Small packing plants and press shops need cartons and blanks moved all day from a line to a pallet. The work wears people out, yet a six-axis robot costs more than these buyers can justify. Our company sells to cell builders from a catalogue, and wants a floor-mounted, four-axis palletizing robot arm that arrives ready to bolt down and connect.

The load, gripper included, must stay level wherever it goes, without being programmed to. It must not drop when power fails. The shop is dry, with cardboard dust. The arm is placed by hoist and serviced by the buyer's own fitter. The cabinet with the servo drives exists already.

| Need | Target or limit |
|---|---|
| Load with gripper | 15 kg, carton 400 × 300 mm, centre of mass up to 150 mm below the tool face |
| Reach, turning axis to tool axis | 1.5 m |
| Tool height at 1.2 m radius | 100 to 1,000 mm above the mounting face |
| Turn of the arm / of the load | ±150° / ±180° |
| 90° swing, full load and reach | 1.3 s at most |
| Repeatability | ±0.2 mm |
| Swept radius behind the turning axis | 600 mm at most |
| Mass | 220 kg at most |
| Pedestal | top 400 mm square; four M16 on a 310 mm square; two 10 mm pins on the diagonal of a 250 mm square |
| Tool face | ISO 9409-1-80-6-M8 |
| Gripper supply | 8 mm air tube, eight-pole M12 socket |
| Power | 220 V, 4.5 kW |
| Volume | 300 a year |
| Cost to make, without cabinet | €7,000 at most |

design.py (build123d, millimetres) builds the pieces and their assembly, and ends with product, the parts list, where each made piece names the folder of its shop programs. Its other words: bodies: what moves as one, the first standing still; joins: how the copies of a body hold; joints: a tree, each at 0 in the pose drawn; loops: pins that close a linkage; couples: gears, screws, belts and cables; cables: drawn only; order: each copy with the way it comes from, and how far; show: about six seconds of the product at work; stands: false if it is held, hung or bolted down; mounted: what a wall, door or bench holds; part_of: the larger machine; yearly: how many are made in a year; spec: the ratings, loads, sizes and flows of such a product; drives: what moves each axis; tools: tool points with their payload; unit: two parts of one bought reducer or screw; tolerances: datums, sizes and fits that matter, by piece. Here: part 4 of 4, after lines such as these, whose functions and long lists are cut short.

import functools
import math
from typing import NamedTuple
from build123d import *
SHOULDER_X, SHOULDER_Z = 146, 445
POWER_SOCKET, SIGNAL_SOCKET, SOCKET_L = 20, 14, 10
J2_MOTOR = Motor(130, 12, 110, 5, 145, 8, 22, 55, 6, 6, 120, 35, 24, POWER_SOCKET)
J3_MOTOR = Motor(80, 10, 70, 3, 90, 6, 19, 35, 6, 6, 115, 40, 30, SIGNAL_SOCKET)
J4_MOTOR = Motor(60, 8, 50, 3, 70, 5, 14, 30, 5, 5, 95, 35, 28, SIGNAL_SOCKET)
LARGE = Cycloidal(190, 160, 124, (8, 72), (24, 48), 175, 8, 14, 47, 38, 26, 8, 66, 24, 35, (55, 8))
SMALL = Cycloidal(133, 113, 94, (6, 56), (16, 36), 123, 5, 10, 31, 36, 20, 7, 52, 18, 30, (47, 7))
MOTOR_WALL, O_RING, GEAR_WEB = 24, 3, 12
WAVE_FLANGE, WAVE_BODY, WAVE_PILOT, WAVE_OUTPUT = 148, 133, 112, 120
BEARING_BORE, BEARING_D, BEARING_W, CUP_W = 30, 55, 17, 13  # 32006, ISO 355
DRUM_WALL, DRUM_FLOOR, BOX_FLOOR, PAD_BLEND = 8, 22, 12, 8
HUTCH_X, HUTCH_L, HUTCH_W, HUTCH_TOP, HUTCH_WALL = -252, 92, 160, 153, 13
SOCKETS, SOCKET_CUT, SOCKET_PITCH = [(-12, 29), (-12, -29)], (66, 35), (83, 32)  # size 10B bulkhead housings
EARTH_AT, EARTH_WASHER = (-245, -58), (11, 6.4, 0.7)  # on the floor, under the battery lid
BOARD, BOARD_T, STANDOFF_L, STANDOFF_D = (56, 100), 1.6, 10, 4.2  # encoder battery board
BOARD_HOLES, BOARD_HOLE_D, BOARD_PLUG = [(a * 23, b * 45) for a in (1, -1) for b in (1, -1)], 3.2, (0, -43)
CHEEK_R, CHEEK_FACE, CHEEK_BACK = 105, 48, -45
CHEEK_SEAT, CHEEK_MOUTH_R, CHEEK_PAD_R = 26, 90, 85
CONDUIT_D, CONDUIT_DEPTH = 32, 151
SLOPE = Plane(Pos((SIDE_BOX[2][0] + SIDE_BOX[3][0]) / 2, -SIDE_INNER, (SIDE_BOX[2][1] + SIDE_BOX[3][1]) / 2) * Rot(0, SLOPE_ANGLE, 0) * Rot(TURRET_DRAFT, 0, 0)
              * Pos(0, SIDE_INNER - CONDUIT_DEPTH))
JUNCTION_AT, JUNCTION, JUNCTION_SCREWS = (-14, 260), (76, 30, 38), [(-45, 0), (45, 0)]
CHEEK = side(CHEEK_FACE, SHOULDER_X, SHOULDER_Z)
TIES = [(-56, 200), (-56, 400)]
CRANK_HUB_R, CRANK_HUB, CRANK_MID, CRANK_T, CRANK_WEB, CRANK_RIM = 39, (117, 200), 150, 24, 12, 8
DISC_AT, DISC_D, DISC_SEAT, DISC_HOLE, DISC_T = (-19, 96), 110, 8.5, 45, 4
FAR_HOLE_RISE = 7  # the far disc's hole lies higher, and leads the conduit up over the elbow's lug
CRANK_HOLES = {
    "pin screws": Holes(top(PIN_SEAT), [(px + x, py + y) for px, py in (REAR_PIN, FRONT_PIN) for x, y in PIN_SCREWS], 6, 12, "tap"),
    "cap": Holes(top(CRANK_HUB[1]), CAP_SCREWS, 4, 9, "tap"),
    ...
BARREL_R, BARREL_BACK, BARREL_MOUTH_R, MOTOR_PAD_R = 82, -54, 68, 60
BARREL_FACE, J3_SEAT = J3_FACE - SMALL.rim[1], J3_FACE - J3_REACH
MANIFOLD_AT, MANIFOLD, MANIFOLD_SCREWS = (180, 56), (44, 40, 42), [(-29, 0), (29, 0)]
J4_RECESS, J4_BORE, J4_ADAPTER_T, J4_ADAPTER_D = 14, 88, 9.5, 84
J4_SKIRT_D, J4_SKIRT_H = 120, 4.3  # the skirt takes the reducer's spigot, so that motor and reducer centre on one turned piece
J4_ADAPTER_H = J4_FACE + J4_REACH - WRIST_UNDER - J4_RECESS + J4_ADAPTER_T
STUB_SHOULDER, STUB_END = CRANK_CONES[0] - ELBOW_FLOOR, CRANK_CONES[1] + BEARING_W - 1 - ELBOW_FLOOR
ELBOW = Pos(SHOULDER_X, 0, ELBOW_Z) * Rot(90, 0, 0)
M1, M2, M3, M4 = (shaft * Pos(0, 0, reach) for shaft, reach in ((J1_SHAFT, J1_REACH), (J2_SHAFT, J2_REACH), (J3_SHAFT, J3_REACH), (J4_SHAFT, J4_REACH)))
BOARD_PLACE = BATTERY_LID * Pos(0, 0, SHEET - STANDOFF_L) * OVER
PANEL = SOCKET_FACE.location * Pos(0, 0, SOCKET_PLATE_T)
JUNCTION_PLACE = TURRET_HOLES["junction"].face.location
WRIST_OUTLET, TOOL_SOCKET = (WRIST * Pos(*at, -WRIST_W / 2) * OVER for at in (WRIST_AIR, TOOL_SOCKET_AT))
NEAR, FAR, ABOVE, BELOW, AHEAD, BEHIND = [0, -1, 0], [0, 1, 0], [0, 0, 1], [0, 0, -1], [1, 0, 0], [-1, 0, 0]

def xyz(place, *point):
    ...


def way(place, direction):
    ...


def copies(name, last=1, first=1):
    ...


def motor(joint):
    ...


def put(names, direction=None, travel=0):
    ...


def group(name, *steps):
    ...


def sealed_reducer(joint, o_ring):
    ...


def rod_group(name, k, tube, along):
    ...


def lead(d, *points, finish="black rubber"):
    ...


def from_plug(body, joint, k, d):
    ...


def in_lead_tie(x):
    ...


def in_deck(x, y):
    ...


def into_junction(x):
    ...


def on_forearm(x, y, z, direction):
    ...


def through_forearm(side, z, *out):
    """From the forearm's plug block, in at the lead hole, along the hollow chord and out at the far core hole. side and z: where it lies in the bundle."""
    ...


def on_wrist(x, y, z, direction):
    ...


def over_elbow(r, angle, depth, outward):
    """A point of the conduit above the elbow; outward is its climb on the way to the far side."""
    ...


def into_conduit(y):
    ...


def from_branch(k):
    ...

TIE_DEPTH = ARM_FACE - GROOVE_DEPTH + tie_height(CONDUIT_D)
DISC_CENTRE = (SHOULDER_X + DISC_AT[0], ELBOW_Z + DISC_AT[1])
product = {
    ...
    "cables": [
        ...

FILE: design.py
        lead(4, ("base", xyz(PANEL, SOCKETS[1][0] + 26, SOCKETS[1][1], -22), AHEAD), ("base", [EARTH_AT[0] - 10, EARTH_AT[1] + 20, 42], [0.5, -0.85, 0]),
             ("base", [*EARTH_AT, BOX_FLOOR + EARTH_WASHER[2] + 6], BELOW), finish="green plastic"),
        lead(4, ("base", xyz(BOARD_PLACE, *BOARD_PLUG, BOARD_T + 7), BELOW), ("base", [HUTCH_X - 2, 40, 102], [-0.5, -0.2, -0.8]), ("base", xyz(PANEL, SOCKETS[0][0] - 20, SOCKETS[0][1], -22), BEHIND)),
        lead(10, from_plug("turret", "J1", 0, POWER_SOCKET), ("turret", [-58, -90, 196], [0.7, -0.7, 0.3]), into_junction(-24)),
        lead(6, from_plug("turret", "J1", 1, SIGNAL_SOCKET), ("turret", [0, 96, 280], [1, 0.4, 0]), in_deck(-3.9, -3.1), ("turret", [6, 94, 200], BEHIND), ("turret", [-72, 72, 200], [-0.7, -0.7, 0]),
             ("turret", [-112, 0, 204], NEAR), ("turret", [-88, -74, 208], [0.5, -0.85, 0]), into_junction(-49)),
        lead(10, from_plug("turret", "J2", 0, POWER_SOCKET), in_lead_tie(-3), in_deck(3.8, 0), ("turret", [0, 100, 184], BEHIND), ("turret", [-74, 70, 180], [-0.7, -0.7, 0]),
             ("turret", [-104, 0, 180], NEAR), ("turret", [-66, -90, 182], [0.7, -0.6, 0.2]), into_junction(-35)),
        lead(6, from_plug("turret", "J2", 1, SIGNAL_SOCKET), ("turret", [74, 130, 378], [0, -0.85, -0.5]), in_lead_tie(5.2), in_deck(-3.9, 3.1), ("turret", [2, 108, 194], BEHIND),
             ("turret", [-80, 78, 192], [-0.7, -0.7, 0]), ("turret", [-116, 0, 192], NEAR), ("turret", [-86, -80, 196], [0.6, -0.8, 0.1]), into_junction(-43)),
        lead(15, ("turret", xyz(JUNCTION_PLACE, JUNCTION[0] / 2, -7, 28), [1, -0.5, -0.15]), into_conduit(4)),
        lead(8, from_branch(1), ("turret", [20, -168, 222], [1, 0.1, 0.25]), into_conduit(-7.6), finish="orange plastic"),
        lead(CONDUIT_D, into_conduit(0), ("turret", [176, -154, 338], [0.85, 0, 0.5]), ("upper arm", [231, -152, 432], ABOVE),
             ("upper arm", [172, -148, 519], [-0.78, 0, 0.62]), ("upper arm", [SHOULDER_X + TIES[0][0], -TIE_DEPTH, SHOULDER_Z + TIES[0][1]], ABOVE),
             ("upper arm", [SHOULDER_X + TIES[1][0], -TIE_DEPTH, SHOULDER_Z + TIES[1][1]], ABOVE), ("upper arm", [61, -202, 975], [0, -0.55, 1]), ("bell crank", [96, -236, 1105], [0.3, 0.1, 1]),
             ("bell crank", [DISC_CENTRE[0], -CRANK_MID - DISC_SEAT - DISC_T, DISC_CENTRE[1]], [0, 1, 0.3]),
             ("bell crank", [DISC_CENTRE[0], -CRANK_MID + DISC_SEAT + DISC_T, DISC_CENTRE[1] + FAR_HOLE_RISE], [0, 1, 0.33]),
             over_elbow(126, 101, 76, 0.25), over_elbow(129, 101, 20, -0.1), on_forearm(8, 64, 110, [0.7, 0.6, -0.35]), on_forearm(90, 80, 73, [0.92, -0.2, -0.33]),
             on_forearm(MANIFOLD_AT[0] - MANIFOLD[0] / 2, 54, MANIFOLD_AT[1], [0.95, -0.3, 0])),
        lead(8, from_plug("forearm", "J3", 0, SIGNAL_SOCKET), on_forearm(110, 108, 52, [1, 0.3, 0]), on_forearm(MANIFOLD_AT[0] - 10, 71, MANIFOLD_AT[1], NEAR)),
        lead(6, from_plug("forearm", "J3", 1, SIGNAL_SOCKET), on_forearm(130, 156, 50, [1, -0.5, 0]), on_forearm(MANIFOLD_AT[0] + 8, 71, MANIFOLD_AT[1], NEAR)),
        lead(7, *through_forearm(0, -4, on_wrist(26, -2, 44, [0.8, 0, -0.6]), ("wrist", from_plug("wrist", "J4", 0, SIGNAL_SOCKET)[1], ABOVE))),
        lead(6, *through_forearm(5.7, -0.4, on_wrist(36, 0, 94, [0.7, 0, 0.7]), ("wrist", from_plug("wrist", "J4", 1, SIGNAL_SOCKET)[1], ABOVE))),
        lead(8, *through_forearm(0, 4.2, on_wrist(34, 14, 42, [0.7, 0.1, -0.7]), ("wrist", xyz(WRIST_OUTLET, 0, 0, -16), FAR)), finish="orange plastic"),
        lead(5, *through_forearm(-5.7, -0.4, on_wrist(40, 24, 56, [0.8, 0.2, -0.5]), ("wrist", xyz(TOOL_SOCKET, 0, 0, -16), FAR))),
    ],
    # An input gear is really screwed to its motor on the bench and goes in, and comes out, with it; here it goes in with its reducer
    # Each reducer's output face, and both faces round the J4 adapter, get anaerobic flange sealant, which is not drawn
    # An O-ring is stretched over its pilot, and a motor plug is held by a coupling nut that is drawn as part of it
    # Each pivot seal is pressed in until it is flush with the inner end of its bore, against a flat plate
    "order": [
        put("Base-1"), put("Earth washer-1", ABOVE, 150), put("Earth screw-1", ABOVE, 160), put("Drain plug, thread sealant-1", FAR, 15),
        put("Loop trough-1", ABOVE, 120), put(copies("Trough screw", 3), ABOVE, 125), put("Loop tie-1", ABOVE, 130), put("Tie screw-3", ABOVE, 135),
        sealed_reducer("J1", "Large O-ring-1"),
        group("J1 drive", put("J1 adapter-1"), put("Large lip seal-1", BELOW, 60), put("@J1 reducer", BELOW, 70), put(copies("J1 case screw", 16), BELOW, 45),
              put(copies("Grease plug, thread sealant", 2), ABOVE, 25)),
        group("turret", put("Turret-1"), put("@J1 drive", BELOW, 30), put(copies("J1 adapter screw", 12), BELOW, 110),
              {"put": motor("J1"), "path": [[0, 0, 95], [0, 17, 0], [0, 0, 28], [-30, 0, 0], [0, 0, 120]]},
              {"put": copies("Large motor screw", 4), "path": [[0, 0, 180], [0, 200, 0]]}, put("Input gear screw, thread lock-1", BELOW, 80),
              {"put": ["Well cover-1"], "path": [[0, 0, 48], [0, 160, 0]]}, put(copies("Well cover screw", 3), ABOVE, 12), put("Grommet-3", ABOVE, 10),
              put("J1 stop pin-1", BELOW, 30), put("Loop tie-2", BELOW, 20), put("Tie screw-4", BELOW, 20)),
        put("Stop block-1", ABOVE, 30), put(copies("Stop block screw", 2), ABOVE, 30), put("Buffer-1", NEAR, 12), put("Buffer-2", FAR, 12),
        group("battery lid", put("Battery lid-1"), put(copies("Standoff", 4), ABOVE, 12), put("Battery board-1", BELOW, 20), put(copies("Board screw", 4), BELOW, 10)),
        put("@battery lid", ABOVE, 40), put(copies("Battery lid screw", 4), ABOVE, 15),
        put("@turret", ABOVE, 130), put(copies("J1 carrier screw", 6), BELOW, 55), put("Centre plug, thread sealant-1", BELOW, 30),
        group("socket plate", put("Socket plate-1"), put(["Power socket-1", "Signal socket-1", "Air fitting-1"], BEHIND, 30), put(copies("Socket screw", 8), BEHIND, 30), put("Air fitting nut-1", AHEAD, 25)),
        put("@socket plate", BEHIND, 30), put(copies("Socket plate screw", 4), BEHIND, 15),
        sealed_reducer("J2", "Large O-ring-2"),
        put("Large lip seal-2", NEAR, 240), put("@J2 reducer", NEAR, 240), put(copies("J2 case screw", 16), NEAR, 45), put(copies("Grease plug, thread sealant", 4, 3), FAR, 12),
        put(motor("J2"), FAR, 60), put(copies("Large motor screw", 8, 5), FAR, 200), put("Input gear screw, thread lock-2", NEAR, 110),
        put(copies("Stop pin", 2), NEAR, 25), put(copies("Bumper", 2), NEAR, 20), put(copies("Lifting hole plug", 3), ABOVE, 15), put("Lead tie-1", FAR, 15), put("Tie screw-5", FAR, 30),
        put(copies("Dowel", 2), ABOVE, 15), put("Rod bracket-1", ABOVE, 20), put(copies("Bracket screw", 2), ABOVE, 40),
        put("Upper arm-1", NEAR, 150), put(copies("Hub pad", 2), NEAR, 20), put(copies("J2 carrier screw", 6), NEAR, 55), put("Centre plug, thread sealant-2", NEAR, 30),
        sealed_reducer("J3", "Small O-ring-1"),
        group("forearm", put("Forearm-1"), put("J3 lip seal-1", NEAR, 50), put("@J3 reducer", NEAR, 55), put(copies("J3 case screw", 16), NEAR, 40), put(copies("Grease plug, thread sealant", 6, 5), FAR, 55),
              put(motor("J3"), FAR, 85), put(copies("J3 motor screw", 4), FAR, 200), put("Input gear screw, thread lock-3", NEAR, 75),
              put(copies("Stop pin", 4, 3), NEAR, 25), put(copies("Bumper", 4, 3), NEAR, 20), put(copies("Core plug", 2), NEAR, 12), put(["Core plug-3", *copies("Grommet", 2)], FAR, 12), put("Forearm plug block-1", FAR, 10), put(copies("Plug block screw", 4, 3), FAR, 50)),
        put("@forearm", FAR, 45), put(copies("J3 carrier screw", 6), NEAR, 55),
        group("J4 motor", put("J4 adapter-1"), put("J4 lip seal-1", BELOW, 12), put(motor("J4"), ABOVE, 35), put(copies("J4 motor screw", 4), ABOVE, 170)),
        group("wrist", put("Wrist housing-1"), put("Lug pin-1", NEAR, 25), put("End washer-5", FAR, 10), put("End screw, thread lock-5", FAR, 25),
              put("Pivot seal-2", NEAR, 45), put("Pivot seal-3", FAR, 45), put(["Air fitting-2", "Tool socket-1"], FAR, 20), put(["Air fitting nut-3", "Tool socket nut-1"], NEAR, 10),
              put("@J4 motor", BELOW, 240), put(copies("J4 adapter screw, thread lock", 4), BELOW, 30), put(["Circular spline-1", "Flexspline-1", "Wave generator-1"], BELOW, 75),
              put(copies("J4 case screw", 16), BELOW, 70), put("Wave generator screw, thread lock-1", BELOW, 115), put("Tool flange-1", BELOW, 10), put(copies("Tool flange screw", 8), BELOW, 50)),
        put("@wrist", AHEAD, 100), put("Wrist pin-1", NEAR, 150), put("Wrist pin screw, thread lock-1", ABOVE, 25),
        put("Wrist spacer-1", NEAR, 50), put("Wrist spacer-2", FAR, 50), put("Shim-1", NEAR, 30), put("Shim-2", FAR, 30),
        put(["Bearing cone-3", "Bearing cup-3"], NEAR, 30), put(["Bearing cone-4", "Bearing cup-4"], FAR, 30),
        put("Bearing cap-2", NEAR, 12), put("Bearing cap-3", FAR, 12), put(copies("Bearing cap screw", 8, 5), NEAR, 15), put(copies("Bearing cap screw", 12, 9), FAR, 15),
        put("Stub shaft-1", NEAR, 30), put(copies("Stub screw", 6), NEAR, 30),
        put("Rod pin-1", NEAR, 75), put(copies("Rod pin screw, thread lock", 3), NEAR, 25),
        rod_group("rear rod", 1, "Rear tube-1", ABOVE), put("@rear rod", FAR, 28), put("End washer-1", FAR, 10), put("End screw, thread lock-1", FAR, 25),
        rod_group("top rod", 2, "Top tube-1", AHEAD), put("@top rod", NEAR, 30), put("End washer-4", NEAR, 10), put("End screw, thread lock-4", NEAR, 25),
        group("bell crank", put("Bell crank-1"), put(["Bearing cone-1", "Bearing cup-1"], FAR, 30), put("Pivot seal-1", FAR, 12), put("Near disc-1", NEAR, 10), put("Far disc-1", FAR, 10), put(copies("Disc screw", 3), FAR, 30), put(copies("Crank screw", 2), NEAR, 25),
              put("Conduit bush-1", NEAR, 10), put("Conduit bush-2", FAR, 10)),
        put("@bell crank", NEAR, 75), put("Cone spacer-1", NEAR, 60), put("Crank shim-1", NEAR, 40),
        put(["Bearing cone-2", "Bearing cup-2"], NEAR, 40), put("End washer-6", NEAR, 20), put("End screw, thread lock-6", NEAR, 35),
        put(copies("Grease plug, thread sealant", 8, 7), way(ELBOW * CRANK_HOLES["grease"].face.location, (0, 0, 1)), 15), put("Bearing cap-1", NEAR, 12), put(copies("Bearing cap screw", 4), NEAR, 15),
        put(copies("Rod pin", 3, 2), NEAR, 75), put(copies("Rod pin screw, thread lock", 9, 4), NEAR, 25), put(copies("End washer", 3, 2), FAR, 10), put(copies("End screw, thread lock", 3, 2), FAR, 25),
        put("Turret plug block-1", NEAR, 95), put(copies("Plug block screw", 2), NEAR, 100),
        put("Conduit fitting-1", way(SLOPE.location, (0, 0, 1)), 10), put(copies("Fitting screw", 4), way(SLOPE.location, (0, 0, 1)), 16),
        put(copies("Conduit tie", 2), NEAR, 15), put(copies("Tie screw", 2), NEAR, 45),
        {"put": ["Large power plug-1"], "path": [[-12, 0, 0], [0, 0, 8], [-90, 0, 0], [0, 0, 75]]}, put(["Large power plug-2", "Small power plug-2", "Encoder plug-1", "Encoder plug-2", "Encoder plug-4"], BEHIND, 14),
        put(["Small power plug-1", "Encoder plug-3"], ABOVE, 14),
        put("Turret lid-1", ABOVE, 10), put(copies("Turret lid screw", 4), ABOVE, 12),
        group("side cover", put("Side cover-1"), put("Air branch-1", FAR, 20), put("Air fitting nut-2", NEAR, 20)), put("@side cover", NEAR, 25), put(copies("Side cover screw", 7), NEAR, 12),
        *[{"put": [f"{name}-{k}" for k in pair], "path": [[0, 0, lift], [0, out, 0]]} for name, lift in (("Anchor washer", 45), ("Anchor screw", 60)) for pair, out in (((1, 3), 150), ((2, 4), -150))],
    ],
    "show": [
        {"move": {"J1": -50, "J2": 42, "J3": 8, "J4": 50}, "seconds": 1.2}, {"move": {"J2": 10, "J3": -5}, "seconds": 0.8},
        {"move": {"J1": 90, "J4": -180}, "seconds": 1.4}, {"move": {"J2": 62, "J3": -40}, "seconds": 1}, {"move": {"J2": 15, "J3": -10}, "seconds": 0.8},
        {"move": {"J1": 0, "J2": 0, "J3": 0, "J4": 0}, "seconds": 1},
    ],
    # Each motor's pilot runs true to its reducer's seat
    "tolerances": {
        "Stub shaft": {"features": [{"at": [BEARING_BORE / 2, 0, STUB_SHOULDER + BEARING_W / 2], "size": "js6"}]},
        "Turret": {"datums": [xyz(CHEEK.location, CHEEK_R - 6, 0, 0), xyz(CHEEK.location, LARGE.pilot / 2, 0, -CHEEK_SEAT / 2)],
                   "features": [{"at": xyz(M2, LARGE.seal[0] / 2, 0, LARGE.seal[1] / 2 - MOTOR_WALL), "size": "H8"},
                                {"at": xyz(M2, J2_MOTOR.pilot / 2, 0, -J2_MOTOR.pilot_h / 2), "size": "H7", "position": 0.04}]},
        "Forearm": {"datums": [[BARREL_R - 6, 0, BARREL_FACE], [SMALL.pilot / 2, 0, BARREL_FACE - 6]],
                    "features": [{"at": [J3_MOTOR.pilot / 2, 0, J3_SEAT + J3_MOTOR.pilot_h / 2], "size": "H7", "position": 0.03}]},
        "J4 adapter": {"datums": [[J4_SKIRT_D / 2 - 6, 0, J4_ADAPTER_T], [WAVE_PILOT / 2, 0, -J4_SKIRT_H / 2]],
                       "features": [{"at": [J4_MOTOR.pilot / 2, 0, J4_ADAPTER_H - J4_MOTOR.pilot_h / 2], "size": "H7", "position": 0.03}]},
    },
    "stands": False,
    "part_of": "palletizing cell, on whose steel pedestal it is bolted",
    "mounted": ["Base-1"],
    "spec": {"grams": 180000, "volts": 220, "watts": 4500, "mates": [["Tool flange-1", "PCD 80"], ["Base-1", "holes 310"]]},
}
